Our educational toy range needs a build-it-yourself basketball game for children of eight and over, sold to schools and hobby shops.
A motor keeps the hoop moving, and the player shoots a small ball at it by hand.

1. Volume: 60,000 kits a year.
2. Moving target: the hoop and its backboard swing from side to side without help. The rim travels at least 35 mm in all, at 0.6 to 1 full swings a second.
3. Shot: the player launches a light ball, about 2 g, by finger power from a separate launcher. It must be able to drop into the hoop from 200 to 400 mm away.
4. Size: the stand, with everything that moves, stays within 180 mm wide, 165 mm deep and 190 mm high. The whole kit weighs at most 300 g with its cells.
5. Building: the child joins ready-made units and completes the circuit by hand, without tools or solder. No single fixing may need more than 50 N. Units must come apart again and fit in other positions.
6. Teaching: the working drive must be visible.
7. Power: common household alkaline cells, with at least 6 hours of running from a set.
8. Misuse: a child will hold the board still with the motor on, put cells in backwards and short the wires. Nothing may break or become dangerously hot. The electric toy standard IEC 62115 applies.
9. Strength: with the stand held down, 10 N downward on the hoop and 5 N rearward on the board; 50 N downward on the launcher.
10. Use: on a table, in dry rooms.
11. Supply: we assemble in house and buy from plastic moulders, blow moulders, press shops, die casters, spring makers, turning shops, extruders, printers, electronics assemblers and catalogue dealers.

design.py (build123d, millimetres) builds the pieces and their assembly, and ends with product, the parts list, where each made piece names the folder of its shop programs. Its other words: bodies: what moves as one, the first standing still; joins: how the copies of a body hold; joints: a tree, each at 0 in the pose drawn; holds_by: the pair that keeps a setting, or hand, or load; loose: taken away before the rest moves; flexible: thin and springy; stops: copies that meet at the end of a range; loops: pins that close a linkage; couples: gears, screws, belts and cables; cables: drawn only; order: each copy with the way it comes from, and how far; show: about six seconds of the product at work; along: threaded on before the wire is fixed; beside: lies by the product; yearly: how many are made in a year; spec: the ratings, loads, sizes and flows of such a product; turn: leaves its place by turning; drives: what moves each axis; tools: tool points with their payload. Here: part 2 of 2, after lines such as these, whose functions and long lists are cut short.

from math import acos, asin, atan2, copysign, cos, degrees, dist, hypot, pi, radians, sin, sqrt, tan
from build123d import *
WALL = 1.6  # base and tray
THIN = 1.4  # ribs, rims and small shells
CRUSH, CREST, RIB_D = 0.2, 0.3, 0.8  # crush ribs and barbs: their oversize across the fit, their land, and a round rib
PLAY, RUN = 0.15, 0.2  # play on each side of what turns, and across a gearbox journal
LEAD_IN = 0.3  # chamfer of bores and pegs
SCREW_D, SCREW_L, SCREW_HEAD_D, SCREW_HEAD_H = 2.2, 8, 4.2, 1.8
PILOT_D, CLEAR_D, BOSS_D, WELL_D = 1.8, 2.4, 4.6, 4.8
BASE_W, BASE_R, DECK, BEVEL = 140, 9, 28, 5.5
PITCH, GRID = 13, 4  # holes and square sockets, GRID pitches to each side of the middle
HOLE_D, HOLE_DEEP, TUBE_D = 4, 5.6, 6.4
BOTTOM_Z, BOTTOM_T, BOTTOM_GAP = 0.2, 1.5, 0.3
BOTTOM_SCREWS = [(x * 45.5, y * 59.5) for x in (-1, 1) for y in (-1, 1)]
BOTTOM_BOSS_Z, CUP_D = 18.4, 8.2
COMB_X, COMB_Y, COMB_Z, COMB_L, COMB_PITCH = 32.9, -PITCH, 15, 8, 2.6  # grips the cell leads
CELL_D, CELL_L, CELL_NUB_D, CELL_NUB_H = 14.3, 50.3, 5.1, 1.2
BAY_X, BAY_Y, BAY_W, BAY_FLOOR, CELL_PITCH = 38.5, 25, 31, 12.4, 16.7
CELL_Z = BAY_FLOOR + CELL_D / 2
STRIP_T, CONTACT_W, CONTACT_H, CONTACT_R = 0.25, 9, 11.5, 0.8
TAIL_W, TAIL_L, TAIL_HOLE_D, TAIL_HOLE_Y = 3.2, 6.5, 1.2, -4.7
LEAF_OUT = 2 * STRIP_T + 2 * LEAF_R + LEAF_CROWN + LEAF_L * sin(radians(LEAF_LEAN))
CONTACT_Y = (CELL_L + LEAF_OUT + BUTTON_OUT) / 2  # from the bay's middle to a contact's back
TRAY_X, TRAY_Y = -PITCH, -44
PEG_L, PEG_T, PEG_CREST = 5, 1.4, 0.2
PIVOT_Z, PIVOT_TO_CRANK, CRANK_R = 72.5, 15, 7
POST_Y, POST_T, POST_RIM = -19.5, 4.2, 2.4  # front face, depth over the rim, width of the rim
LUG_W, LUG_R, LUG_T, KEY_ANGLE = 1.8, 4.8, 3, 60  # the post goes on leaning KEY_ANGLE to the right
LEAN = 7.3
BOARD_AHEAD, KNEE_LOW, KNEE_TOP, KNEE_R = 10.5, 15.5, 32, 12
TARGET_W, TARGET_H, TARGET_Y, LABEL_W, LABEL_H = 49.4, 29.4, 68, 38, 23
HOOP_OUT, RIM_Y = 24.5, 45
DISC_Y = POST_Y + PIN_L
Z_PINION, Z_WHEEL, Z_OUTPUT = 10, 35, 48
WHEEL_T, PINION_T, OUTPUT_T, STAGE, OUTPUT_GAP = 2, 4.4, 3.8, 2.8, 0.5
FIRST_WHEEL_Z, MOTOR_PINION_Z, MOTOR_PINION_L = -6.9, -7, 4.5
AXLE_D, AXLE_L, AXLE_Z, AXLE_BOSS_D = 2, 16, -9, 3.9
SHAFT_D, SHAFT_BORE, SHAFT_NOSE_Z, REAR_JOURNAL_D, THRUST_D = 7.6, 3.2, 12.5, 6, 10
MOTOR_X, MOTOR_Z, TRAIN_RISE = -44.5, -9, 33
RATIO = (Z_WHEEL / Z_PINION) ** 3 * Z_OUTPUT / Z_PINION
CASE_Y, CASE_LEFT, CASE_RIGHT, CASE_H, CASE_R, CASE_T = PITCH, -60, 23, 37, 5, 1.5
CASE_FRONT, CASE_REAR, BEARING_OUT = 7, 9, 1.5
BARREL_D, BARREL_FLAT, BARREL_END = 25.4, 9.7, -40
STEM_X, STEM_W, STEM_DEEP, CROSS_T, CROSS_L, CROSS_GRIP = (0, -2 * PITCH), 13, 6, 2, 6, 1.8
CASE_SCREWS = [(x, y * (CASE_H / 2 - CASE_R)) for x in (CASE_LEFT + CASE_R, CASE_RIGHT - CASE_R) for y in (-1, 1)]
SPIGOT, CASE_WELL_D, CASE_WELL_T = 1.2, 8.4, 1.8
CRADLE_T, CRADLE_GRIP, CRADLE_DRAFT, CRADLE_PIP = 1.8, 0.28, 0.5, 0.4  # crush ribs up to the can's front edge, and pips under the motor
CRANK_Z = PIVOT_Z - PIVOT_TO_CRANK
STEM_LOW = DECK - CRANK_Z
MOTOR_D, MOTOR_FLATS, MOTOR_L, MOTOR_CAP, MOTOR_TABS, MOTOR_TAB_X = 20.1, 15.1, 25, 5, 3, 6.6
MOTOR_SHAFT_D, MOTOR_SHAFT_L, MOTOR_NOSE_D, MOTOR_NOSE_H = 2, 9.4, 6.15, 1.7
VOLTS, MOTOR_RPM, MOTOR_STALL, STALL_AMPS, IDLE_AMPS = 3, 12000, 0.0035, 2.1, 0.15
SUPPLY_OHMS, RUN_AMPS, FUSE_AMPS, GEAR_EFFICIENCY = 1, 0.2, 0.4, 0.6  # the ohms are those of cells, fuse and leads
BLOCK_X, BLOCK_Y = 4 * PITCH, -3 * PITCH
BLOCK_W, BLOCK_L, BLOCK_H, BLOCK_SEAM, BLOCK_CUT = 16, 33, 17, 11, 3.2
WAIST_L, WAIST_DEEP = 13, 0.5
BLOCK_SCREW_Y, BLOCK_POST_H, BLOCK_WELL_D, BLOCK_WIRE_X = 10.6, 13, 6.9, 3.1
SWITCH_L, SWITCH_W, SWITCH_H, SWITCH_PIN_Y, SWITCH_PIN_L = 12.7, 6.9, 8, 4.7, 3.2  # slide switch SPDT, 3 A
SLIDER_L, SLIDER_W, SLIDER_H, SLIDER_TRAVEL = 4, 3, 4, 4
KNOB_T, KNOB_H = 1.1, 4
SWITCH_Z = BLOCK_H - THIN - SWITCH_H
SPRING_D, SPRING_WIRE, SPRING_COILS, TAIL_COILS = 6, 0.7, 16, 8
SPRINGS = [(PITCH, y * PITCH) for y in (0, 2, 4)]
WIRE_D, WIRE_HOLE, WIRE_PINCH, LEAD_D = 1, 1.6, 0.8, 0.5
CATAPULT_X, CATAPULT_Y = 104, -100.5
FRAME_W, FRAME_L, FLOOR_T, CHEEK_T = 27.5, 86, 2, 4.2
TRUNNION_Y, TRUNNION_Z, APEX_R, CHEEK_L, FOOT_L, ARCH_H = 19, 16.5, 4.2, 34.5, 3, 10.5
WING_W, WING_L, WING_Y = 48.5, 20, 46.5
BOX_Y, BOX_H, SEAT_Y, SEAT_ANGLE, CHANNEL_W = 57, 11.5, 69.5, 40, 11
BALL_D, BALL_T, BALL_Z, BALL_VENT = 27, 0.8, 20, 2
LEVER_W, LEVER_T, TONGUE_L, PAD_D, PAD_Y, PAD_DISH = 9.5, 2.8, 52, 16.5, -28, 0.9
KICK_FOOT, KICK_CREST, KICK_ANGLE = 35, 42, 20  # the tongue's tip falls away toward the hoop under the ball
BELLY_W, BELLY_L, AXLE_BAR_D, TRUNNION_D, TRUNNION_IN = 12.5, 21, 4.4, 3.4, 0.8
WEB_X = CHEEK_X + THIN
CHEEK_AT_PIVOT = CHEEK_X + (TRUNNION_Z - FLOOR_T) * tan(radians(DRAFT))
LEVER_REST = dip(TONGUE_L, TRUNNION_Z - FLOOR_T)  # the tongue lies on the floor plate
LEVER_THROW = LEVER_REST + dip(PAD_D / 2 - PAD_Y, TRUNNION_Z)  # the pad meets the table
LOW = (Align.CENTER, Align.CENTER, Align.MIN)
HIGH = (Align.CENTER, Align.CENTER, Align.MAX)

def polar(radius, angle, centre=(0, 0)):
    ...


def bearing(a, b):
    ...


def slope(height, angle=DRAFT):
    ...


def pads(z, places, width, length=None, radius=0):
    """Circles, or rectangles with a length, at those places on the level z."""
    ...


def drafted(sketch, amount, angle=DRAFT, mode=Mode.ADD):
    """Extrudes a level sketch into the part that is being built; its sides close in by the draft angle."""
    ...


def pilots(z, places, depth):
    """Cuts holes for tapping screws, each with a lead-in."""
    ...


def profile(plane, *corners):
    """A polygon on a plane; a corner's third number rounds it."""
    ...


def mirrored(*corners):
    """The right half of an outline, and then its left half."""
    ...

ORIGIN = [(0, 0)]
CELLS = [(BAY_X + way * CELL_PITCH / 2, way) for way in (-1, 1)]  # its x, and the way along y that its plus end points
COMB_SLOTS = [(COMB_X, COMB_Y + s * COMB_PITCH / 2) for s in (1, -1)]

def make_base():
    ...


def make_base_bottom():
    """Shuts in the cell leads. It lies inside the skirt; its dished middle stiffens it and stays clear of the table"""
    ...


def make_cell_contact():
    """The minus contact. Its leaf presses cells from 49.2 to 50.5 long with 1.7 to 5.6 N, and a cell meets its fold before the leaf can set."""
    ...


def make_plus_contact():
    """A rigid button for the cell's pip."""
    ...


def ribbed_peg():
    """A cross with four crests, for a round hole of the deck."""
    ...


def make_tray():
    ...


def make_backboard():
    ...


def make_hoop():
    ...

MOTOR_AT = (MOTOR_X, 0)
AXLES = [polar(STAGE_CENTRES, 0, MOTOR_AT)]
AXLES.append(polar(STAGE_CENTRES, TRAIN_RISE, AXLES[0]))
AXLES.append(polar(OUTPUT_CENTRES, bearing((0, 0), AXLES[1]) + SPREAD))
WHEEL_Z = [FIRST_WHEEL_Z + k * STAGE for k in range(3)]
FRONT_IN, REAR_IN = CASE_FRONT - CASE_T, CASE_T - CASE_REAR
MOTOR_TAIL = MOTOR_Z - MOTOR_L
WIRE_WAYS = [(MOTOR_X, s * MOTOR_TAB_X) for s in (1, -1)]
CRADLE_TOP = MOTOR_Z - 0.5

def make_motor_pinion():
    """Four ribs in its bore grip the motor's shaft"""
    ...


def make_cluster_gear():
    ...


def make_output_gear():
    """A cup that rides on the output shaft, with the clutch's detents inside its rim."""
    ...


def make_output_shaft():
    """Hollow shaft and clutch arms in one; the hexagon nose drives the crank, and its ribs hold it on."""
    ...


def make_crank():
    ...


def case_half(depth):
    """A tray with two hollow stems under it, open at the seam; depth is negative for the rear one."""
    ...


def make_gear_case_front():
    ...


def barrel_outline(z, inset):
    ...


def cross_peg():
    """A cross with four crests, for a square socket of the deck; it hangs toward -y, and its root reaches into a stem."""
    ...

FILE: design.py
def wire_keyholes():
    """A motor lead is threaded through the round end and drawn into the slit; a pull toward the springs seats it there"""
    floor = BARREL_END + CASE_T
    with BuildPart() as keyholes:
        extrude(pads(floor, [(x - 3 * WIRE_D, y) for x, y in WIRE_WAYS], WIRE_HOLE), -CASE_T)
        extrude(pads(floor, [(x - WIRE_D, y) for x, y in WIRE_WAYS], 3 * WIRE_D, WIRE_PINCH), -CASE_T)
    return keyholes.part


def cradle_rib(across):
    """A pointed rib on +x of the motor."""
    floor = BARREL_END + CASE_T
    tip = (across - CRADLE_GRIP) / 2 - slope(MOTOR_TAIL + MOTOR_CAP - floor, CRADLE_DRAFT)
    half = (tip, PEG_CREST), (tip + 1, CRADLE_T / 2), (BARREL_D / 2, CRADLE_T / 2)
    with BuildPart() as rib:
        drafted(profile(Plane.XY.offset(floor), *half, *((x, -y) for x, y in reversed(half))), CRADLE_TOP - floor, angle=CRADLE_DRAFT)
    return rib.part


def make_gear_case_rear():
    floor = BARREL_END + CASE_T
    with BuildPart() as room:  # the barrel's hollow, less the motor's cradle with its lead-in
        drafted(barrel_outline(REAR_IN, CASE_T), floor - REAR_IN)
        for angle, across in zip((0, 90, 180, 270), 2 * (MOTOR_FLATS, MOTOR_D)):
            add(Pos(*MOTOR_AT) * Rot(0, 0, angle) * cradle_rib(across), mode=Mode.SUBTRACT)
        drafted(Pos(*MOTOR_AT) * Rot(0, 0, 90) * motor_outline(CRADLE_TOP, -0.5), -1, angle=35)
        # two ledges under the motor, with pips that a long one crushes
        drafted(pads(floor, [(MOTOR_X, s * BARREL_D / 2) for s in (-1, 1)], CRADLE_T + 0.2, 9), MOTOR_TAIL - CRADLE_PIP - floor, mode=Mode.SUBTRACT)
        pips = [(MOTOR_X, s * (MOTOR_D / 2 - 1.1)) for s in (-1, 1)]
        drafted(pads(MOTOR_TAIL - CRADLE_PIP, pips, RIB_D), CRADLE_PIP, angle=20, mode=Mode.SUBTRACT)
    with BuildPart() as case:
        add(case_half(-CASE_REAR))
        drafted(barrel_outline(REAR_IN, 0), BARREL_END - REAR_IN)
        fillet(case.edges().group_by(Axis.Z)[0], 1.5)
        # screw wells
        drafted(pads(REAR_IN, CASE_SCREWS, CASE_WELL_D), -REAR_IN)
        extrude(pads(0, CASE_SCREWS, BOSS_D), -SPIGOT, mode=Mode.SUBTRACT)
        drafted(pads(-CASE_REAR, CASE_SCREWS, WELL_D + 0.2), CASE_REAR - SPIGOT - CASE_WELL_T, mode=Mode.SUBTRACT)
        extrude(pads(0, CASE_SCREWS, CLEAR_D), -CASE_REAR, mode=Mode.SUBTRACT)
        # axle seats
        for at, z in zip(AXLES, WHEEL_Z):
            drafted(pads(REAR_IN, [at], AXLE_BOSS_D + 2 * slope(z - REAR_IN)), z - PLAY - REAR_IN)
            extrude(pads(-CASE_REAR, [at], AXLE_BOSS_D + 0.6), AXLE_Z - 1.3 + CASE_REAR)
            drafted(pads(z, [at], AXLE_D + 0.02 + 2 * slope(z - AXLE_Z)), AXLE_Z - z, mode=Mode.SUBTRACT)
            drafted(pads(z - PLAY, [at], AXLE_D + 2 * LEAD_IN), -2 * LEAD_IN, angle=45, mode=Mode.SUBTRACT)
        # output bearing
        extrude(pads(-CASE_REAR, ORIGIN, REAR_JOURNAL_D + 3), -BEARING_OUT)
        extrude(pads(REAR_IN, ORIGIN, REAR_JOURNAL_D + RUN), -CASE_T - BEARING_OUT, mode=Mode.SUBTRACT)
        drafted(pads(REAR_IN, ORIGIN, REAR_JOURNAL_D + RUN + 2 * LEAD_IN), -2 * LEAD_IN, angle=45, mode=Mode.SUBTRACT)
        add([room.part, wire_keyholes()], mode=Mode.SUBTRACT)
        with Locations(*[(x, STEM_LOW, 0) for x in STEM_X]):
            add(cross_peg())
    return case.part


# ---------------------------------------------------------------- switch block

BLOCK_SCREWS = [(0, s * BLOCK_SCREW_Y) for s in (-1, 1)]
BLOCK_PEGS = [(0, s * PITCH) for s in (-1, 1)]
BLOCK_NOTCHES = [(s * BLOCK_WIRE_X, s * (BLOCK_L - THIN) / 2) for s in (-1, 1)]


def block_outline(z, inset):
    x, y, cut = BLOCK_W / 2 - inset, BLOCK_L / 2 - inset, BLOCK_CUT - 0.59 * inset
    side = [(x, WAIST_L / 2 + 1), (x - WAIST_DEEP, WAIST_L / 2)]
    corner = [(x - cut, y, 1.5), (x, y - cut, 1.5), *side]
    return profile(Plane.XY.offset(z), *mirrored(*corner, *((c[0], -c[1], *c[2:]) for c in reversed(corner))))


def make_switch_tub():
    with BuildPart() as tub:
        drafted(block_outline(BLOCK_SEAM, 0), -BLOCK_SEAM, angle=1)
        drafted(block_outline(BLOCK_SEAM, THIN), THIN - BLOCK_SEAM, angle=1, mode=Mode.SUBTRACT)
        # screw posts
        drafted(pads(THIN, BLOCK_SCREWS, BOSS_D + 0.1), BLOCK_POST_H - THIN)
        pilots(BLOCK_POST_H, BLOCK_SCREWS, THIN + 0.2 - BLOCK_POST_H)
        # four stepped ribs carry the slide switch
        for inner, top in ((2, SWITCH_Z), (SWITCH_W / 2 + 0.05, BLOCK_SEAM - 0.5)):
            outer = BLOCK_W / 2 - WAIST_DEEP - THIN / 2
            places = [(s * (inner + outer) / 2, t * SWITCH_PIN_Y / 2) for s in (-1, 1) for t in (-1, 1)]
            drafted(pads(THIN, places, outer - inner, THIN), top - THIN)
        # pegs
        with Locations(*BLOCK_PEGS):
            add(ribbed_peg())
        # a notch at each end, in which the cover pinches a lead
        extrude(pads(BLOCK_SEAM, BLOCK_NOTCHES, WIRE_HOLE, 2 * THIN), -WIRE_PINCH, mode=Mode.SUBTRACT)
    return tub.part


def make_switch_cover():
    roof = BLOCK_H - THIN
    with BuildPart() as cover:
        drafted(block_outline(BLOCK_SEAM, 0), BLOCK_H - BLOCK_SEAM, angle=1)
        chamfer(cover.edges().group_by(Axis.Z)[-1], 0.6)
        drafted(block_outline(BLOCK_SEAM, THIN), roof - BLOCK_SEAM, angle=1, mode=Mode.SUBTRACT)
        # screw wells, which also stop the switch at both ends
        drafted(pads(roof, BLOCK_SCREWS, BLOCK_WELL_D), BLOCK_POST_H - SPIGOT - roof, angle=1)
        extrude(pads(roof, [(0, s * (SWITCH_L / 2 + 1.1)) for s in (-1, 1)], 4, 2), -2)
        extrude(pads(BLOCK_POST_H, BLOCK_SCREWS, BOSS_D + 0.05), -SPIGOT, mode=Mode.SUBTRACT)
        extrude(pads(BLOCK_H, BLOCK_SCREWS, BOSS_D), BLOCK_POST_H + CASE_T - BLOCK_H, mode=Mode.SUBTRACT)
        extrude(pads(BLOCK_H, BLOCK_SCREWS, CLEAR_D), BLOCK_POST_H - BLOCK_H, mode=Mode.SUBTRACT)
        extrude(pads(BLOCK_H, ORIGIN, SLIDER_W + 1, SLIDER_L + SLIDER_TRAVEL + 1, 0.5), -THIN, mode=Mode.SUBTRACT)
    return cover.part


KNOB_Z = BLOCK_H + 0.3
KNOB_SOCKET = SWITCH_Z + SWITCH_H + SLIDER_H - KNOB_Z


def make_switch_knob():
    """Four ribs in its socket grip the slider"""
    x, y = ((size - CRUSH + RIB_D) / 2 for size in (SLIDER_W, SLIDER_L))
    with BuildPart() as socket:
        extrude(pads(0, ORIGIN, SLIDER_W + PLAY, SLIDER_L + PLAY), KNOB_SOCKET)
        extrude(pads(0, [(x, 0), (0, y), (-x, 0), (0, -y)], RIB_D), KNOB_SOCKET, mode=Mode.SUBTRACT)
        drafted(pads(0, ORIGIN, SLIDER_W + 0.5, SLIDER_L + 0.5), 0.7, angle=30)
    with BuildPart() as knob:
        drafted(pads(0, ORIGIN, SLIDER_W + 2 * KNOB_T, SLIDER_L + 2 * KNOB_T, 1), KNOB_H, angle=1)
        fillet(knob.edges().group_by(Axis.Z)[-1], 0.6)
        add(socket.part, mode=Mode.SUBTRACT)
    return knob.part


# ---------------------------------------------------------------- catapult


def arches():
    """The arched recess in the outer face of each cheek."""
    ends = (FOOT_L, FLOOR_T), (CHEEK_L - FOOT_L, FLOOR_T)
    with BuildPart() as recess:
        with BuildSketch(Plane.YZ):
            with BuildLine():
                ThreePointArc(ends[0], (CHEEK_L / 2, ARCH_H), ends[1])
                Line(*ends)
            make_face()
        extrude(amount=FRAME_W / 2, both=True)
        drafted(pads(FLOOR_T, [(s * (WEB_X + CHEEK_T), CHEEK_L / 2) for s in (-1, 1)], 2 * CHEEK_T, CHEEK_L), ARCH_H, mode=Mode.INTERSECT)
    return recess.part


def cheek_slabs():
    places = [(s * (FRAME_W - CHEEK_T) / 2, CHEEK_L / 2) for s in (-1, 1)]
    with BuildPart() as slabs:
        drafted(pads(FLOOR_T, places, CHEEK_T, CHEEK_L + 2), TRUNNION_Z + APEX_R)
    return slabs.part


def ball_seat(grow):
    """The dish for the ball, and the channel in which the tongue lies under it."""
    tip = BALL_Z - (BALL_D / 2 + grow) / cos(radians(SEAT_ANGLE))
    with BuildPart() as seat:
        with Locations((0, SEAT_Y, tip)):
            Cone(0, (BOX_H - tip) / tan(radians(SEAT_ANGLE)), BOX_H - tip, align=LOW)
        with BuildSketch(Plane.XY.offset(BOX_H), mode=Mode.PRIVATE) as channel:
            with Locations((0, (WING_Y + SEAT_Y + 2) / 2)):
                SlotCenterToCenter(SEAT_Y + 2 - WING_Y, CHANNEL_W + 2 * grow, rotation=90)
        drafted(channel.sketch, FLOOR_T - BOX_H - (FLOOR_T if grow else 0), angle=1)
    return seat.part


def make_catapult_frame():
    box, box_l = [(0, (BOX_Y + FRAME_L) / 2)], FRAME_L - BOX_Y
    apex = (TRUNNION_Y, TRUNNION_Z)
    feet = (0, FLOOR_T), (CHEEK_L, FLOOR_T)
    touch = [polar(APEX_R, bearing(apex, foot) + s * degrees(acos(APEX_R / dist(foot, apex))), apex) for s, foot in zip((-1, 1), feet)]
    with BuildPart() as cheeks:
        with BuildSketch(Plane.YZ):
            with BuildLine():
                Polyline(touch[0], *feet, touch[1])
                ThreePointArc(touch[1], polar(APEX_R, 90, apex), touch[0])
            make_face()
            with Locations(apex):
                Circle(TRUNNION_D / 2 + PLAY, mode=Mode.SUBTRACT)
        extrude(amount=FRAME_W, both=True)
        add(arches(), mode=Mode.SUBTRACT)
        add(cheek_slabs(), mode=Mode.INTERSECT)
        # ramps over the holes let the trunnions spread the cheeks
        ramp = mirrored((CHEEK_AT_PIVOT, TRUNNION_Z + TRUNNION_D / 2 + PLAY + CREST), (CHEEK_AT_PIVOT + TRUNNION_IN + PLAY, TRUNNION_Z + APEX_R))
        extrude(profile(Plane.XZ.offset(-TRUNNION_Y), *ramp), TRUNNION_D / 2 + PLAY, both=True, mode=Mode.SUBTRACT)
    with BuildPart() as hollow:
        drafted(pads(0, box, FRAME_W - 2 * THIN, box_l - 2 * THIN, 0.6), BOX_H - THIN, angle=1)
        add(ball_seat(THIN), mode=Mode.SUBTRACT)
    with BuildPart() as frame:
        with BuildSketch():
            edge = FRAME_W / 2
            plan = (edge, 0), (edge, FOOT_L), (WEB_X, FOOT_L), (WEB_X, CHEEK_L - FOOT_L), (edge, CHEEK_L - FOOT_L), (edge, FRAME_L, 2)
            add(profile(Plane.XY, *mirrored(*plan)))
            with Locations((0, WING_Y)):
                SlotOverall(WING_W, WING_L)
        extrude(amount=FLOOR_T)
        drafted(pads(FLOOR_T, box, FRAME_W, box_l, 2), BOX_H - FLOOR_T, angle=1)
        add(ball_seat(0), mode=Mode.SUBTRACT)
        add(hollow.part, mode=Mode.SUBTRACT)
        add(cheeks.part)
    return frame.part


def make_catapult_lever():
    crest = slope(TONGUE_L - KICK_CREST, KICK_ANGLE)
    with BuildPart() as lever:
        with BuildSketch():
            waist, belly = LEVER_W / 2, BELLY_W / 2
            add(profile(Plane.XY, *mirrored((waist, PAD_Y), (waist, -5), (belly, -3), (belly, BELLY_L), (waist, BELLY_L + 2), (waist, TONGUE_L, 1.5))))
            with Locations((0, PAD_Y)):
                Circle(PAD_D / 2)
            fillet(vertices().sort_by_distance((0, PAD_Y + PAD_D / 2, 0))[:2], 5)
        extrude(amount=LEVER_T / 2, both=True)
        # the ramp at the tip drives the ball forward even when the lever has swung past level; it is cored from below
        drafted(pads(LEVER_T / 2, [(0, KICK_CREST)], LEVER_W, 2 * (KICK_CREST - KICK_FOOT)), crest, angle=1)
        ramp = (KICK_FOOT, LEVER_T / 2), (KICK_CREST, crest, 3), (TONGUE_L, 0)
        extrude(profile(Plane.YZ, *ramp, (TONGUE_L, LEVER_W), (KICK_FOOT, LEVER_W)), LEVER_W, both=True, mode=Mode.SUBTRACT)
        drafted(pads(-LEVER_T / 2, [(0, KICK_CREST)], LEVER_W - 2 * WALL, KICK_CREST - KICK_FOOT, 1), LEVER_T - 0.5, angle=10, mode=Mode.SUBTRACT)
        dish = ((PAD_D / 2 - THIN) ** 2 + PAD_DISH**2) / (2 * PAD_DISH)
        with Locations(Location((0, PAD_Y, LEVER_T / 2 - PAD_DISH + dish), (90, 0, 0))):
            Sphere(dish, rotation=(0, 0, 180), mode=Mode.SUBTRACT)
        Cylinder(AXLE_BAR_D / 2, 2 * (CHEEK_AT_PIVOT - PLAY), rotation=(0, 90, 0))
        Cylinder(TRUNNION_D / 2, 2 * (CHEEK_AT_PIVOT + TRUNNION_IN), rotation=(0, 90, 0))
        ends = lever.edges().group_by(Axis.X)
        chamfer(ends[0] + ends[-1], PLAY)
    return lever.part


def make_ball():
    with BuildPart() as ball:
        Sphere(BALL_D / 2)
        Sphere(BALL_D / 2 - BALL_T, mode=Mode.SUBTRACT)
        Cylinder(BALL_VENT / 2, BALL_D, align=HIGH, mode=Mode.SUBTRACT)  # where the air came in
    return ball.part


# ---------------------------------------------------------------- bought parts


def motor_outline(z, inset):
    with BuildSketch(Plane.XY.offset(z)) as outline:
        Circle(MOTOR_D / 2 - inset)
        Rectangle(MOTOR_D, MOTOR_FLATS - 2 * inset, mode=Mode.INTERSECT)
    return outline.sketch


def make_motor():
    with BuildPart() as motor:
        extrude(motor_outline(0, 0), MOTOR_CAP - MOTOR_L)
        fillet(motor.edges().group_by(Axis.Z)[-1], 0.9)
        extrude(motor_outline(MOTOR_CAP - MOTOR_L, 0.5), -MOTOR_CAP)
        Cylinder(MOTOR_NOSE_D / 2, MOTOR_NOSE_H, align=LOW)
        Cylinder(MOTOR_SHAFT_D / 2 + 0.02, 2 * MOTOR_NOSE_H + 2, mode=Mode.SUBTRACT)
        extrude(pads(-MOTOR_L, ORIGIN, MOTOR_NOSE_D), -MOTOR_TABS / 2)
        extrude(pads(-MOTOR_L, [(s * MOTOR_TAB_X, 0) for s in (-1, 1)], 0.4, 2), -MOTOR_TABS)
    return motor.part


def make_motor_shaft():
    with BuildPart() as shaft:
        extrude(pads(MOTOR_SHAFT_L, ORIGIN, MOTOR_SHAFT_D), -MOTOR_SHAFT_L - MOTOR_NOSE_H - 0.9)
        chamfer(shaft.edges().group_by(Axis.Z)[-1], 0.2)
    return shaft.part


def make_capacitor():
    """Ceramic disc across the motor's terminals, against radio noise"""
    with BuildPart() as capacitor:
        with Locations((0, 5.2, 0)):
            Cylinder(1.9, 1.8)
        fillet(capacitor.edges().filter_by(GeomType.CIRCLE), 0.6)
        for s in (-1, 1):
            with Locations(Plane(origin=(0, 5.2, 0), z_dir=(s, 0, 0))):
                Cylinder(LEAD_D / 2, MOTOR_TAB_X - 0.2, align=LOW)
            with Locations((s * (MOTOR_TAB_X - 0.2 - LEAD_D / 2), 2.3, 0)):
                Box(LEAD_D, 6.4, LEAD_D + 0.1)
    return capacitor.part


FUSE_D, FUSE_T, FUSE_LEGS, FUSE_LEG_L = 7.4, 3, 5, 8


def make_fuse():
    """Resettable fuse. It is the link between the two cells, so every short across the pair runs through it"""
    with BuildPart() as fuse:
        with Locations((0, FUSE_LEG_L + FUSE_D / 4, 0)):
            Cylinder(FUSE_D / 2, FUSE_T)
        fillet(fuse.edges().filter_by(GeomType.CIRCLE), 1)
        for s in (-1, 1):
            tail, root = s * CELL_PITCH / 2, s * FUSE_LEGS / 2
            with BuildLine() as leg:
                FilletPolyline((tail, 0), (tail, FUSE_LEG_L / 2), (root, FUSE_LEG_L / 2), (root, FUSE_LEG_L + 1), radius=1)
            sweep(Plane(origin=(tail, 0, 0), z_dir=(0, 1, 0)) * pads(0, ORIGIN, LEAD_D), leg.line)
            with Locations((tail, 0, 0)):
                Cylinder(1.3, 0.8, rotation=(-90, 0, 0), align=LOW)
    return fuse.part


def make_switch_body():
    with BuildPart() as body:
        Box(SWITCH_L - 0.4, SWITCH_W - 0.4, SWITCH_H, align=LOW)
        extrude(pads(0.8, ORIGIN, SWITCH_L, SWITCH_W), SWITCH_H - 0.8)
        extrude(pads(SWITCH_H, ORIGIN, SLIDER_L + SLIDER_TRAVEL + 0.2, SLIDER_W + 0.2), -1, mode=Mode.SUBTRACT)
        extrude(pads(0, [(k * SWITCH_PIN_Y, 0) for k in (-1, 0, 1)], 1.2, 0.4), -SWITCH_PIN_L)
    return body.part


def make_switch_slider():
    with BuildPart() as slider:
        extrude(pads(SWITCH_H - 0.95, [(-SLIDER_TRAVEL / 2, 0)], SLIDER_L, SLIDER_W), SLIDER_H + 0.95)
    return slider.part


def make_spring_terminal():
    """A wire's end is pinched between two coils; the tail's coils bite into the ribs of their hole as they are twisted in."""
    top, low, groove = SPRING_COILS * SPRING_WIRE, -TAIL_COILS * SPRING_WIRE, SPRING_WIRE / 3
    body, tail = SPRING_D / 2, HOLE_D / 2
    with BuildPart() as spring:
        with BuildSketch(Plane.XZ):
            with BuildLine():
                for z in (k * SPRING_WIRE for k in range(-TAIL_COILS, SPRING_COILS)):
                    heights = z, z + SPRING_WIRE / 2, z + SPRING_WIRE
                    radii = [body if z >= 0 else tail + slope(h) for h in heights]
                    ThreePointArc(*((r - dent, h) for r, dent, h in zip(radii, (groove, 0, groove), heights)))
                Line((tail - groove, 0), (body - groove, 0))
                inside = [(r - SPRING_WIRE, z) for r, z in ((body, top), (body, SPRING_WIRE), (tail, SPRING_WIRE), (tail, low))]
                Polyline((body - groove, top), *inside, (tail + slope(low) - groove, low))
            make_face()
        revolve(axis=Axis.Z)
    return spring.part


def make_cell():
    with BuildPart() as cell:
        Cylinder(CELL_D / 2, CELL_L - CELL_NUB_H, align=LOW)
        chamfer(cell.edges().filter_by(GeomType.CIRCLE), 0.4)
        Cylinder(CELL_NUB_D / 2, CELL_L, align=LOW)
    return cell.part


def make_axle():
    with BuildPart() as axle:
        Cylinder(AXLE_D / 2, AXLE_L, align=LOW)
        chamfer(axle.edges().filter_by(GeomType.CIRCLE), 0.2)
    return axle.part


def make_screw():
    with BuildPart() as screw:
        Cylinder(SCREW_HEAD_D / 2, SCREW_HEAD_H, align=LOW)
        fillet(screw.edges().group_by(Axis.Z)[-1], 0.75)
        with Locations((0, 0, SCREW_HEAD_H)):
            Box(2.2, 0.5, 1, align=HIGH, mode=Mode.SUBTRACT)
            Box(0.5, 2.2, 1, align=HIGH, mode=Mode.SUBTRACT)
        Cylinder(SCREW_D / 2, SCREW_L - 0.8 * SCREW_D, align=HIGH)
        with Locations((0, 0, -SCREW_L)):
            Cone(0.2, SCREW_D / 2, 0.8 * SCREW_D, align=LOW)
    return screw.part


# ---------------------------------------------------------------- places

FACING = Rot(90, 0, 0)  # z toward the player, y up
FLIP = Rot(180, 0, 0)
GEARBOX = Pos(TRAY_X, CASE_Y, CRANK_Z) * FACING
POST = Pos(TRAY_X, POST_Y, PIVOT_Z) * FACING * Rot(0, 0, LEAN)
HOOP = POST * Pos(0, RIM_Y, BOARD_AHEAD + HOOP_OUT) * Rot(-90, 0, 0)
MOTOR = GEARBOX * Pos(MOTOR_X, 0, MOTOR_Z) * Rot(0, 0, 90)
BLOCK = Pos(BLOCK_X, BLOCK_Y, DECK)
SWITCH = BLOCK * Pos(0, 0, SWITCH_Z) * Rot(0, 0, 90)
CATAPULT = Pos(CATAPULT_X, CATAPULT_Y, 0)
LEVER = CATAPULT * Pos(0, TRUNNION_Y, TRUNNION_Z) * Rot(-LEVER_REST, 0, 0)
FUSE = Pos(BAY_X, BAY_Y + CONTACT_Y - STRIP_T, BAY_FLOOR + TAIL_HOLE_Y) * Rot(0, 0, 180)

PIN_REACH = PIVOT_TO_CRANK * cos(radians(LEAN)) + sqrt(CRANK_R**2 - (PIVOT_TO_CRANK * sin(radians(LEAN))) ** 2)
PIN_AT = polar(PIN_REACH, LEAN - 90, (0, PIVOT_TO_CRANK))
CRANK_ANGLE = bearing((0, 0), PIN_AT)


def in_guide(x, end):
    """A contact's place at the front (-1) or rear (1) end of the bay."""
    return Pos(x, BAY_Y + end * CONTACT_Y, BAY_FLOOR) * Rot(0, 0, 90 - 90 * end) * FACING


def meshed(pinion, wheel, wheel_teeth, wheel_angle):
    """The angle at which a pinion's teeth stand in its wheel's gaps."""
    line = bearing(pinion, wheel)
    return (line - (180 - wheel_teeth * (line + 180 - wheel_angle)) / Z_PINION) % 360


GEAR_ANGLES = [meshed(AXLES[2], (0, 0), Z_OUTPUT, CRANK_ANGLE)]
for pinion_at, wheel_at in ((AXLES[1], AXLES[2]), (AXLES[0], AXLES[1]), (MOTOR_AT, AXLES[0])):
    GEAR_ANGLES.insert(0, meshed(pinion_at, wheel_at, Z_WHEEL, GEAR_ANGLES[0]))

if __name__ == "__main__":
    cluster, axle, cell, terminal = make_cluster_gear(), make_axle(), make_cell(), make_spring_terminal()
    minus, plus, screw = make_cell_contact(), make_plus_contact(), make_screw()
    assembly = Compound(children=[
        Location() * make_base(),  # Base-1
        Pos(0, 0, BOTTOM_Z) * make_base_bottom(),  # Base bottom-1
        *[Pos(x, y, BOTTOM_BOSS_Z - BOTTOM_T) * FLIP * screw for x, y in BOTTOM_SCREWS],  # Base screw
        *[in_guide(x, -way) * minus for x, way in CELLS],  # Cell contact
        *[in_guide(x, way) * plus for x, way in CELLS],  # Plus contact
        FUSE * make_fuse(),  # Fuse-1
        *[Pos(x, BAY_Y - way * (CONTACT_Y - LEAF_OUT), CELL_Z) * Rot(-way * 90, 0, 0) * cell for x, way in CELLS],  # Cell
        *[Pos(x, y, DECK) * terminal for x, y in SPRINGS],  # Spring terminal
        Pos(TRAY_X, TRAY_Y, DECK) * make_tray(),  # Tray-1
        POST * make_backboard(),  # Backboard-1
        HOOP * make_hoop(),  # Hoop-1
        GEARBOX * make_gear_case_rear(),  # Gear case rear-1
        GEARBOX * make_gear_case_front(),  # Gear case front-1
        *[GEARBOX * Pos(x, y, -SPIGOT - CASE_WELL_T) * FLIP * screw for x, y in CASE_SCREWS],  # Case screw
        MOTOR * make_motor(),  # Motor-1
        MOTOR * make_motor_shaft(),  # Motor shaft-1
        MOTOR * Pos(0, 0, -MOTOR_L - MOTOR_TABS / 2) * make_capacitor(),  # Capacitor-1
        GEARBOX * Pos(MOTOR_X, 0, MOTOR_PINION_Z) * Rot(0, 0, GEAR_ANGLES[0]) * make_motor_pinion(),  # Motor pinion-1
        *[GEARBOX * Pos(x, y, AXLE_Z) * axle for x, y in AXLES],  # Axle
        *[GEARBOX * Pos(*at, z) * Rot(0, 0, a) * cluster for at, z, a in zip(AXLES, WHEEL_Z, GEAR_ANGLES[1:])],  # Cluster gear
        GEARBOX * Rot(0, 0, CRANK_ANGLE) * make_output_gear(),  # Output gear-1
        GEARBOX * Rot(0, 0, CRANK_ANGLE) * make_output_shaft(),  # Output shaft-1
        GEARBOX * Pos(0, 0, CASE_Y - DISC_Y) * Rot(0, 0, CRANK_ANGLE) * make_crank(),  # Crank-1
        BLOCK * make_switch_tub(),  # Switch tub-1
        BLOCK * make_switch_cover(),  # Switch cover-1
        *[BLOCK * Pos(x, y, BLOCK_POST_H + CASE_T) * screw for x, y in BLOCK_SCREWS],  # Switch screw
        SWITCH * make_switch_body(),  # Switch body-1
        SWITCH * make_switch_slider(),  # Switch slider-1
        BLOCK * Pos(0, -SLIDER_TRAVEL / 2, KNOB_Z) * make_switch_knob(),  # Switch knob-1
        CATAPULT * make_catapult_frame(),  # Catapult frame-1
        LEVER * make_catapult_lever(),  # Catapult lever-1
        CATAPULT * Pos(0, SEAT_Y, BALL_Z) * make_ball(),  # Ball-1
    ])


def at(place, x=0, y=0, z=0):
    return list((place * Pos(x, y, z)).position)


def copies(name, count):
    return [f"{name}-{k + 1}" for k in range(count)]


def moulded(name, material, finish):
    return {name: {"folder": name.lower().replace(" ", "_"), "material": material, "finish": finish}}


def lead(colour, *points):
    return {"d": WIRE_D, "finish": f"{colour} plastic", "through": [["base", list(p)] for p in points]}


def on_spring(k, angle, coil):
    """The last two points of a lead that is pinched above that coil of a spring terminal."""
    return [(*polar(r, angle, SPRINGS[k]), DECK + coil * SPRING_WIRE) for r in (SPRING_D / 2 + 3, SPRING_D / 2 - 0.2)]


def out_of_block(end):
    """A lead's way past a screw post and through the notch at that end of the switch block."""
    way = (BLOCK_SCREW_Y, NOTCH_Z - 2), (BLOCK_L / 2 - 2, NOTCH_Z), (BLOCK_L / 2 + 1, NOTCH_Z)
    return [at(BLOCK, end * BLOCK_WIRE_X, end * y, z) for y, z in way]


def out_of_barrel(k):
    """A lead's way from a motor terminal through its hole in the barrel's end."""
    return [at(GEARBOX, *WIRE_WAYS[k], z) for z in (TAB_Z, BARREL_END - 1)]


def through_comb(k):
    """A cell lead's way through its slot of the comb and up through the deck hole beside it."""
    (x, y), z, hole_y = COMB_SLOTS[k], COMB_Z + 1.4 * WIRE_D, COMB_Y + (0.8, -0.8)[k]
    return [(x + 2, y, z), (x - 1.5, y, z), (2 * PITCH + 1.2, hole_y, z + 2.3), (2 * PITCH, hole_y, DECK - HOLE_DEEP), (2 * PITCH, hole_y, DECK + 1)]


def crank_torque(amps):
    return round(MOTOR_STALL * (amps - IDLE_AMPS) / (STALL_AMPS - IDLE_AMPS) * RATIO * GEAR_EFFICIENCY, 3)


OHMS = VOLTS / STALL_AMPS + SUPPLY_OHMS
HELD_AMPS = VOLTS / OHMS  # when the motor is held at a stall
CRANK_SPEED = round(6 * MOTOR_RPM / RATIO * (VOLTS - RUN_AMPS * OHMS) / (VOLTS - IDLE_AMPS * VOLTS / STALL_AMPS))

BLUE, WHITE = "clear #1f8fe6 plastic", "#f1f1ee plastic"
TOWARD, AWAY, UP, DOWN = [0, -1, 0], [0, 1, 0], [0, 0, 1], [0, 0, -1]
THROW = [0, *polar(1, 90 - 15)]  # a pressed pad throws about 15 degrees forward of upright, a tapped one 27
MOTOR_NAME = "small brushed DC motor 130, 3 V, 12000 rpm"
SWITCH_NAME = "slide switch SPDT, 12.7 x 6.9, 4 mm travel, lever 4"
TAB_Z, NOTCH_Z, PIN_Z = MOTOR_TAIL - MOTOR_TABS, BLOCK_SEAM - WIRE_PINCH / 2, SWITCH_Z - SWITCH_PIN_L + 1
TAIL_Y, TAIL_Z = BAY_Y - CONTACT_Y, BAY_FLOOR + TAIL_HOLE_Y

product = {
    "name": "Basketball kit with a motor-rocked hoop",
    "yearly": 60000,
    "pieces": {
        **moulded("Base", "ABS", WHITE),
        **moulded("Base bottom", "ABS", WHITE),
        **moulded("Tray", "ABS", BLUE),
        **moulded("Backboard", "ABS", BLUE),
        **moulded("Hoop", "ABS", BLUE),
        **moulded("Crank", "ABS", BLUE),
        **moulded("Gear case rear", "ABS", "clear"),
        **moulded("Gear case front", "ABS", "clear"),
        **moulded("Motor pinion", "acetal (POM)", WHITE),
        **moulded("Cluster gear", "acetal (POM)", WHITE),
        **moulded("Output gear", "acetal (POM)", WHITE),
        **moulded("Output shaft", "acetal (POM)", WHITE),
        **moulded("Switch tub", "ABS", BLUE),
        **moulded("Switch cover", "ABS", BLUE),
        **moulded("Switch knob", "ABS", BLUE),
        **moulded("Catapult frame", "ABS", BLUE),
        **moulded("Catapult lever", "ABS", BLUE),
        **moulded("Ball", "HDPE", WHITE),
        "Cell contact": {"folder": "cell_contact", "material": "spring steel", "finish": "nickel", "flexible": True},
        "Plus contact": {"folder": "plus_contact", "material": "steel DC01", "finish": "nickel"},
        "Motor": {"bought": MOTOR_NAME, "material": "steel", "finish": "zinc steel", "grams": 16.6},
        "Motor shaft": {"bought": MOTOR_NAME, "material": "steel", "finish": "steel", "grams": 0.27},
        "Switch body": {"bought": SWITCH_NAME, "material": "zinc steel", "finish": "black plastic", "grams": 1.54},
        "Switch slider": {"bought": SWITCH_NAME, "material": "pom", "finish": "black plastic", "grams": 0.3},
        "Capacitor": {"bought": "ceramic disc capacitor 100 nF 50 V", "material": "ceramic", "finish": "#c98a3a plastic", "grams": 0.1},
        "Fuse": {"bought": "resettable PTC fuse 0.4 A hold, 0.8 A trip, radial", "material": "epoxy", "finish": "#d9b530 plastic", "grams": 0.3},
        "Spring terminal": {"bought": "stepped spring terminal 6 x 17 for a 4 mm hole", "material": "spring steel", "finish": "nickel", "grams": 1.1, "flexible": True},
        "Cell": {"bought": "CELL AA", "finish": "#b5222d paint", "grams": 23},
        "Axle": {"bought": f"ISO2338 {AXLE_D}x{AXLE_L}"},
        "Base screw": {"bought": f"TAPPING {SCREW_D}x{SCREW_L}"},
        "Switch screw": {"bought": f"TAPPING {SCREW_D}x{SCREW_L}"},
        "Case screw": {"bought": f"TAPPING {SCREW_D}x{SCREW_L}"},
    },
    "bodies": {
        "base": ["Base-1"],
        "rotor": ["Motor shaft-1", "Motor pinion-1"],
        **{f"gear {k}": [f"Cluster gear-{k}"] for k in (1, 2, 3)},
        "crank": ["Output gear-1", "Output shaft-1", "Crank-1"],  # as one until the clutch slips
        "post": ["Backboard-1", "Hoop-1"],
        "knob": ["Switch slider-1", "Switch knob-1"],
        "lever": ["Catapult lever-1"],
        "ball": ["Ball-1"],
    },
    "joins": [
        *[[c, "Base-1", "press"] for c in ("Tray-1", "Gear case rear-1", "Switch tub-1", *copies("Cell contact", 2), *copies("Plus contact", 2))],
        *[[c, "Base-1", "press"] for c in copies("Spring terminal", 3)],
        *[[c, "Base-1", "snap"] for c in copies("Cell", 2)],
        ["Catapult lever-1", "Catapult frame-1", "snap"],
        *[["Fuse-1", c, "solder"] for c in ("Cell contact-1", "Plus contact-2")],
        ["Motor-1", "Gear case rear-1", "press"],
        ["Capacitor-1", "Motor-1", "solder"],
        ["Motor pinion-1", "Motor shaft-1", "press"],
        ["Crank-1", "Output shaft-1", "press"],
        ["Hoop-1", "Backboard-1", "snap"],
        ["Switch knob-1", "Switch slider-1", "press"],
    ],
    "joints": [
        {"name": "crank", "type": "hinge", "on": "base", "moves": "crank", "at": at(GEARBOX), "axis": TOWARD},
        *[{"name": f"gear {k + 1}", "type": "hinge", "on": "base", "moves": f"gear {k + 1}",
           "at": at(GEARBOX, *AXLES[k], WHEEL_Z[k] + WHEEL_T), "axis": TOWARD} for k in range(3)],
        {"name": "rotor", "type": "hinge", "on": "base", "moves": "rotor", "at": at(MOTOR), "axis": TOWARD},
        {"name": "post", "type": "hinge", "on": "base", "moves": "post", "at": at(POST, z=-POST_T / 2), "axis": TOWARD},
        {"name": "switch", "type": "slide", "on": "base", "moves": "knob", "at": at(BLOCK, z=SWITCH_Z + SWITCH_H), "axis": AWAY,
         "range": [0, SLIDER_TRAVEL], "holds_by": ["Switch slider-1", "Switch body-1"]},
        # The lever falls back by its weight; the table under the pad ends its stroke.
        {"name": "catapult", "type": "hinge", "on": "base", "moves": "lever", "at": at(LEVER), "axis": [1, 0, 0],
         "range": [0, LEVER_THROW], "holds_by": "hand"},
        # The tongue's ramp strikes the ball, which flies free in an arc of 200 to 400 mm
        {"name": "throw", "type": "slide", "on": "base", "moves": "ball", "at": at(CATAPULT, 0, SEAT_Y, BALL_Z), "axis": THROW,
         "range": [0, 140], "loose": True},
    ],

    "stops": [
        {"joint": "catapult", "at": 0, "between": ["Catapult lever-1", "Catapult frame-1"]},
        *[{"joint": "switch", "at": end, "between": ["Switch slider-1", "Switch body-1"]} for end in (0, SLIDER_TRAVEL)],
    ],
    "loops": [{"between": ["post", "crank"], "type": "slot", "at": at(POST, 0, -PIN_REACH, -POST_T / 2), "axis": TOWARD,
               "along": [-sin(radians(LEAN)), 0, cos(radians(LEAN))]}],
    "couples": [
        {"follows": "gear 3", "drive": "crank", "ratio": -Z_OUTPUT / Z_PINION, "between": ["Cluster gear-3", "Output gear-1"]},
        {"follows": "gear 2", "drive": "gear 3", "ratio": -Z_WHEEL / Z_PINION, "between": ["Cluster gear-2", "Cluster gear-3"]},
        {"follows": "gear 1", "drive": "gear 2", "ratio": -Z_WHEEL / Z_PINION, "between": ["Cluster gear-1", "Cluster gear-2"]},
        {"follows": "rotor", "drive": "gear 1", "ratio": -Z_WHEEL / Z_PINION, "between": ["Motor pinion-1", "Cluster gear-1"]},
    ],
    # The motor turns 206 times for each turn of the crank, which runs at 53 rpm in plain bearings.
    # The peak is the motor's stall at the output gear; the clutch passes on about 0.09 N m of it.
    "drives": [{"joint": "crank", "by": ["Motor-1", "Motor shaft-1"], "rated": crank_torque(FUSE_AMPS), "peak": crank_torque(HELD_AMPS), "speed": CRANK_SPEED}],
    "tools": [{"on": "Hoop-1", "at": at(HOOP), "payload_kg": 0.002}],
    # One rail: 3 V from two AA cells, with the fuse as the link between them. 0.2 A running, 0.56 A while the clutch slips,
    # 1.2 A at a stall until the fuse trips at 0.8 A. Plus contact, red lead, spring 1, red lead, switch (3 A, the only stop), red lead,
    # spring 2, red lead, motor with its capacitor, black lead, spring 3, black lead, minus contact. No driver, brake, encoder or sensor.
    "cables": [
        lead("red", (CELLS[0][0], TAIL_Y, TAIL_Z), (32, -5.5, 7.5), (38, -7, 8.5), (40, -9.5, 12), (38.7, -11.2, 15), *through_comb(0),
             (24, -10, 35), *on_spring(0, -40, 12)),
        lead("black", (CELLS[1][0], TAIL_Y, TAIL_Z), (46, -6, 8), (44, -11.5, 12), (39.5, -14.2, 15.7), *through_comb(1),
             (22, -15, 33), (10, -10, 33), (3, 0, 32), (2, 14, 31), (2, 30, 32), (3, 44, 33), *on_spring(2, -150, 7)),
        lead("red", at(BLOCK, -0.2, 0, PIN_Z), at(BLOCK, -1, -2.4, PIN_Z), at(BLOCK, -2.2, -6.5, PIN_Z + 0.5), *out_of_block(-1),
             (51, -62, 42), (56, -60, 52), (55, -46, 59), (42, -26, 60), (26, -4, 64), (20, 14, 56), (21, 22, 42), *on_spring(1, -25, 10)),
        lead("red", at(BLOCK, 0.2, SWITCH_PIN_Y, PIN_Z), at(BLOCK, 2.2, 7.2, PIN_Z + 1), *out_of_block(1),
             (52, -15, 37), (44, -12, 33), (37, -9, 31), (28, -3, 32), *on_spring(0, 0, 6)),
        lead("red", *out_of_barrel(0), (-58, 60, 69), (-53, 57, 79), (-28, 48, 83),
             (3, 40, 74), (21, 34, 60), (25, 30, 48), *on_spring(1, 20, 14)),
        lead("black", *out_of_barrel(1), (-57, 63, 56), (-56, 64, 68), (-48, 58, 76), (-25, 50, 76),
             (3, 45, 65), (19, 44, 50), (24, 48, 41), *on_spring(2, 10, 13)),
    ],
    # Each unit's leads are soldered and pressed into their grips before it is shut, and clamped in the springs last
    "order": [
        {"put": ["Base-1"]},
        {"put": [*copies("Cell contact", 2), *copies("Plus contact", 2)], "from": UP, "travel": 25},
        {"put": ["Fuse-1"], "from": DOWN, "travel": 15},
        {"put": ["Base bottom-1"], "from": DOWN, "travel": 22},
        {"put": copies("Base screw", 4), "from": DOWN, "travel": 28},
        {"group": "motor", "steps": [
            {"put": ["Motor-1", "Motor shaft-1"]},
            {"put": ["Motor pinion-1"], "from": TOWARD, "travel": 10},
            {"put": ["Capacitor-1"], "from": AWAY, "travel": 6},
        ]},
        {"group": "gearbox", "steps": [
            {"put": ["Gear case rear-1"]},
            {"put": ["@motor"], "from": TOWARD, "travel": 45},
            {"put": copies("Axle", 3), "from": TOWARD, "travel": 18},
            *[{"put": [c], "from": TOWARD, "travel": 20} for c in (*copies("Cluster gear", 3), "Output shaft-1", "Output gear-1")],
            {"put": ["Gear case front-1"], "from": TOWARD, "travel": 30},
            {"put": copies("Case screw", 4), "from": AWAY, "travel": 15},
            {"put": ["Crank-1"], "from": TOWARD, "travel": 12},
        ]},
        {"put": ["@gearbox"], "from": UP, "travel": 15},
        {"group": "board", "steps": [
            {"put": ["Backboard-1"]},
            {"put": ["Hoop-1"], "from": TOWARD, "travel": 14},
        ]},
        {"group": "stand", "steps": [
            {"put": ["Tray-1"]},
            {"put": ["@board"], "turn": {"at": at(POST), "axis": TOWARD, "angle": -KEY_ANGLE - LEAN}, "from": AWAY, "travel": 65},
        ]},
        {"put": ["@stand"], "from": UP, "travel": 40},
        {"group": "switch", "steps": [
            {"put": ["Switch tub-1"]},
            {"put": ["Switch body-1", "Switch slider-1"], "from": UP, "travel": 15},
            {"put": ["Switch cover-1"], "from": UP, "travel": 12},
            {"put": copies("Switch screw", 2), "from": UP, "travel": 14},
            {"put": ["Switch knob-1"], "from": UP, "travel": 6},
        ]},
        {"put": ["@switch"], "from": UP, "travel": 12},
        {"put": copies("Spring terminal", 3), "from": UP, "travel": 10},
        {"put": copies("Cell", 2), "from": UP, "travel": 20},
        {"put": ["Catapult frame-1"], "from": UP, "travel": 20},
        {"put": ["Catapult lever-1"], "from": UP, "travel": 20},
        {"put": ["Ball-1"], "from": UP, "travel": 20},
    ],
    "show": [
        {"move": {"switch": SLIDER_TRAVEL}, "seconds": 0.5},
        {"move": {"crank": 540}, "seconds": 1.9, "steady": True},
        {"move": {"crank": 612, "catapult": LEVER_THROW, "throw": 90}, "seconds": 0.25, "steady": True},
        {"move": {"crank": 720, "catapult": 0, "throw": 140}, "seconds": 0.4, "steady": True},
        {"move": {"crank": 864, "throw": 0}, "seconds": 0.5, "steady": True},
        {"move": {"crank": 1440}, "seconds": 2, "steady": True},
        {"move": {"switch": 0}, "seconds": 0.5},
    ],
    "beside": ["Catapult frame-1", "Catapult lever-1", "Ball-1"],
    "spec": {
        "size": [201, 187, 166], "grams": 240, "volts": VOLTS, "watts": round(VOLTS * RUN_AMPS, 1),
        "work": [{"drive": "crank", "by": "motor", "out": "post", "travel": 55, "newtons": 6, "rated": 1000 * crank_torque(FUSE_AMPS)}],
        "loads": [
            {"joint": "crank", "newton_metres": crank_torque(HELD_AMPS)},
            {"on": "Hoop-1", "newtons": 10, "way": DOWN, "at": at(HOOP)},
            {"on": "Backboard-1", "newtons": 5, "way": AWAY, "at": at(POST, 0, TARGET_Y, BOARD_AHEAD)},
            {"on": "Catapult frame-1", "newtons": 50, "way": DOWN, "at": at(CATAPULT, 0, TRUNNION_Y, TRUNNION_Z)},
        ],
    },
}
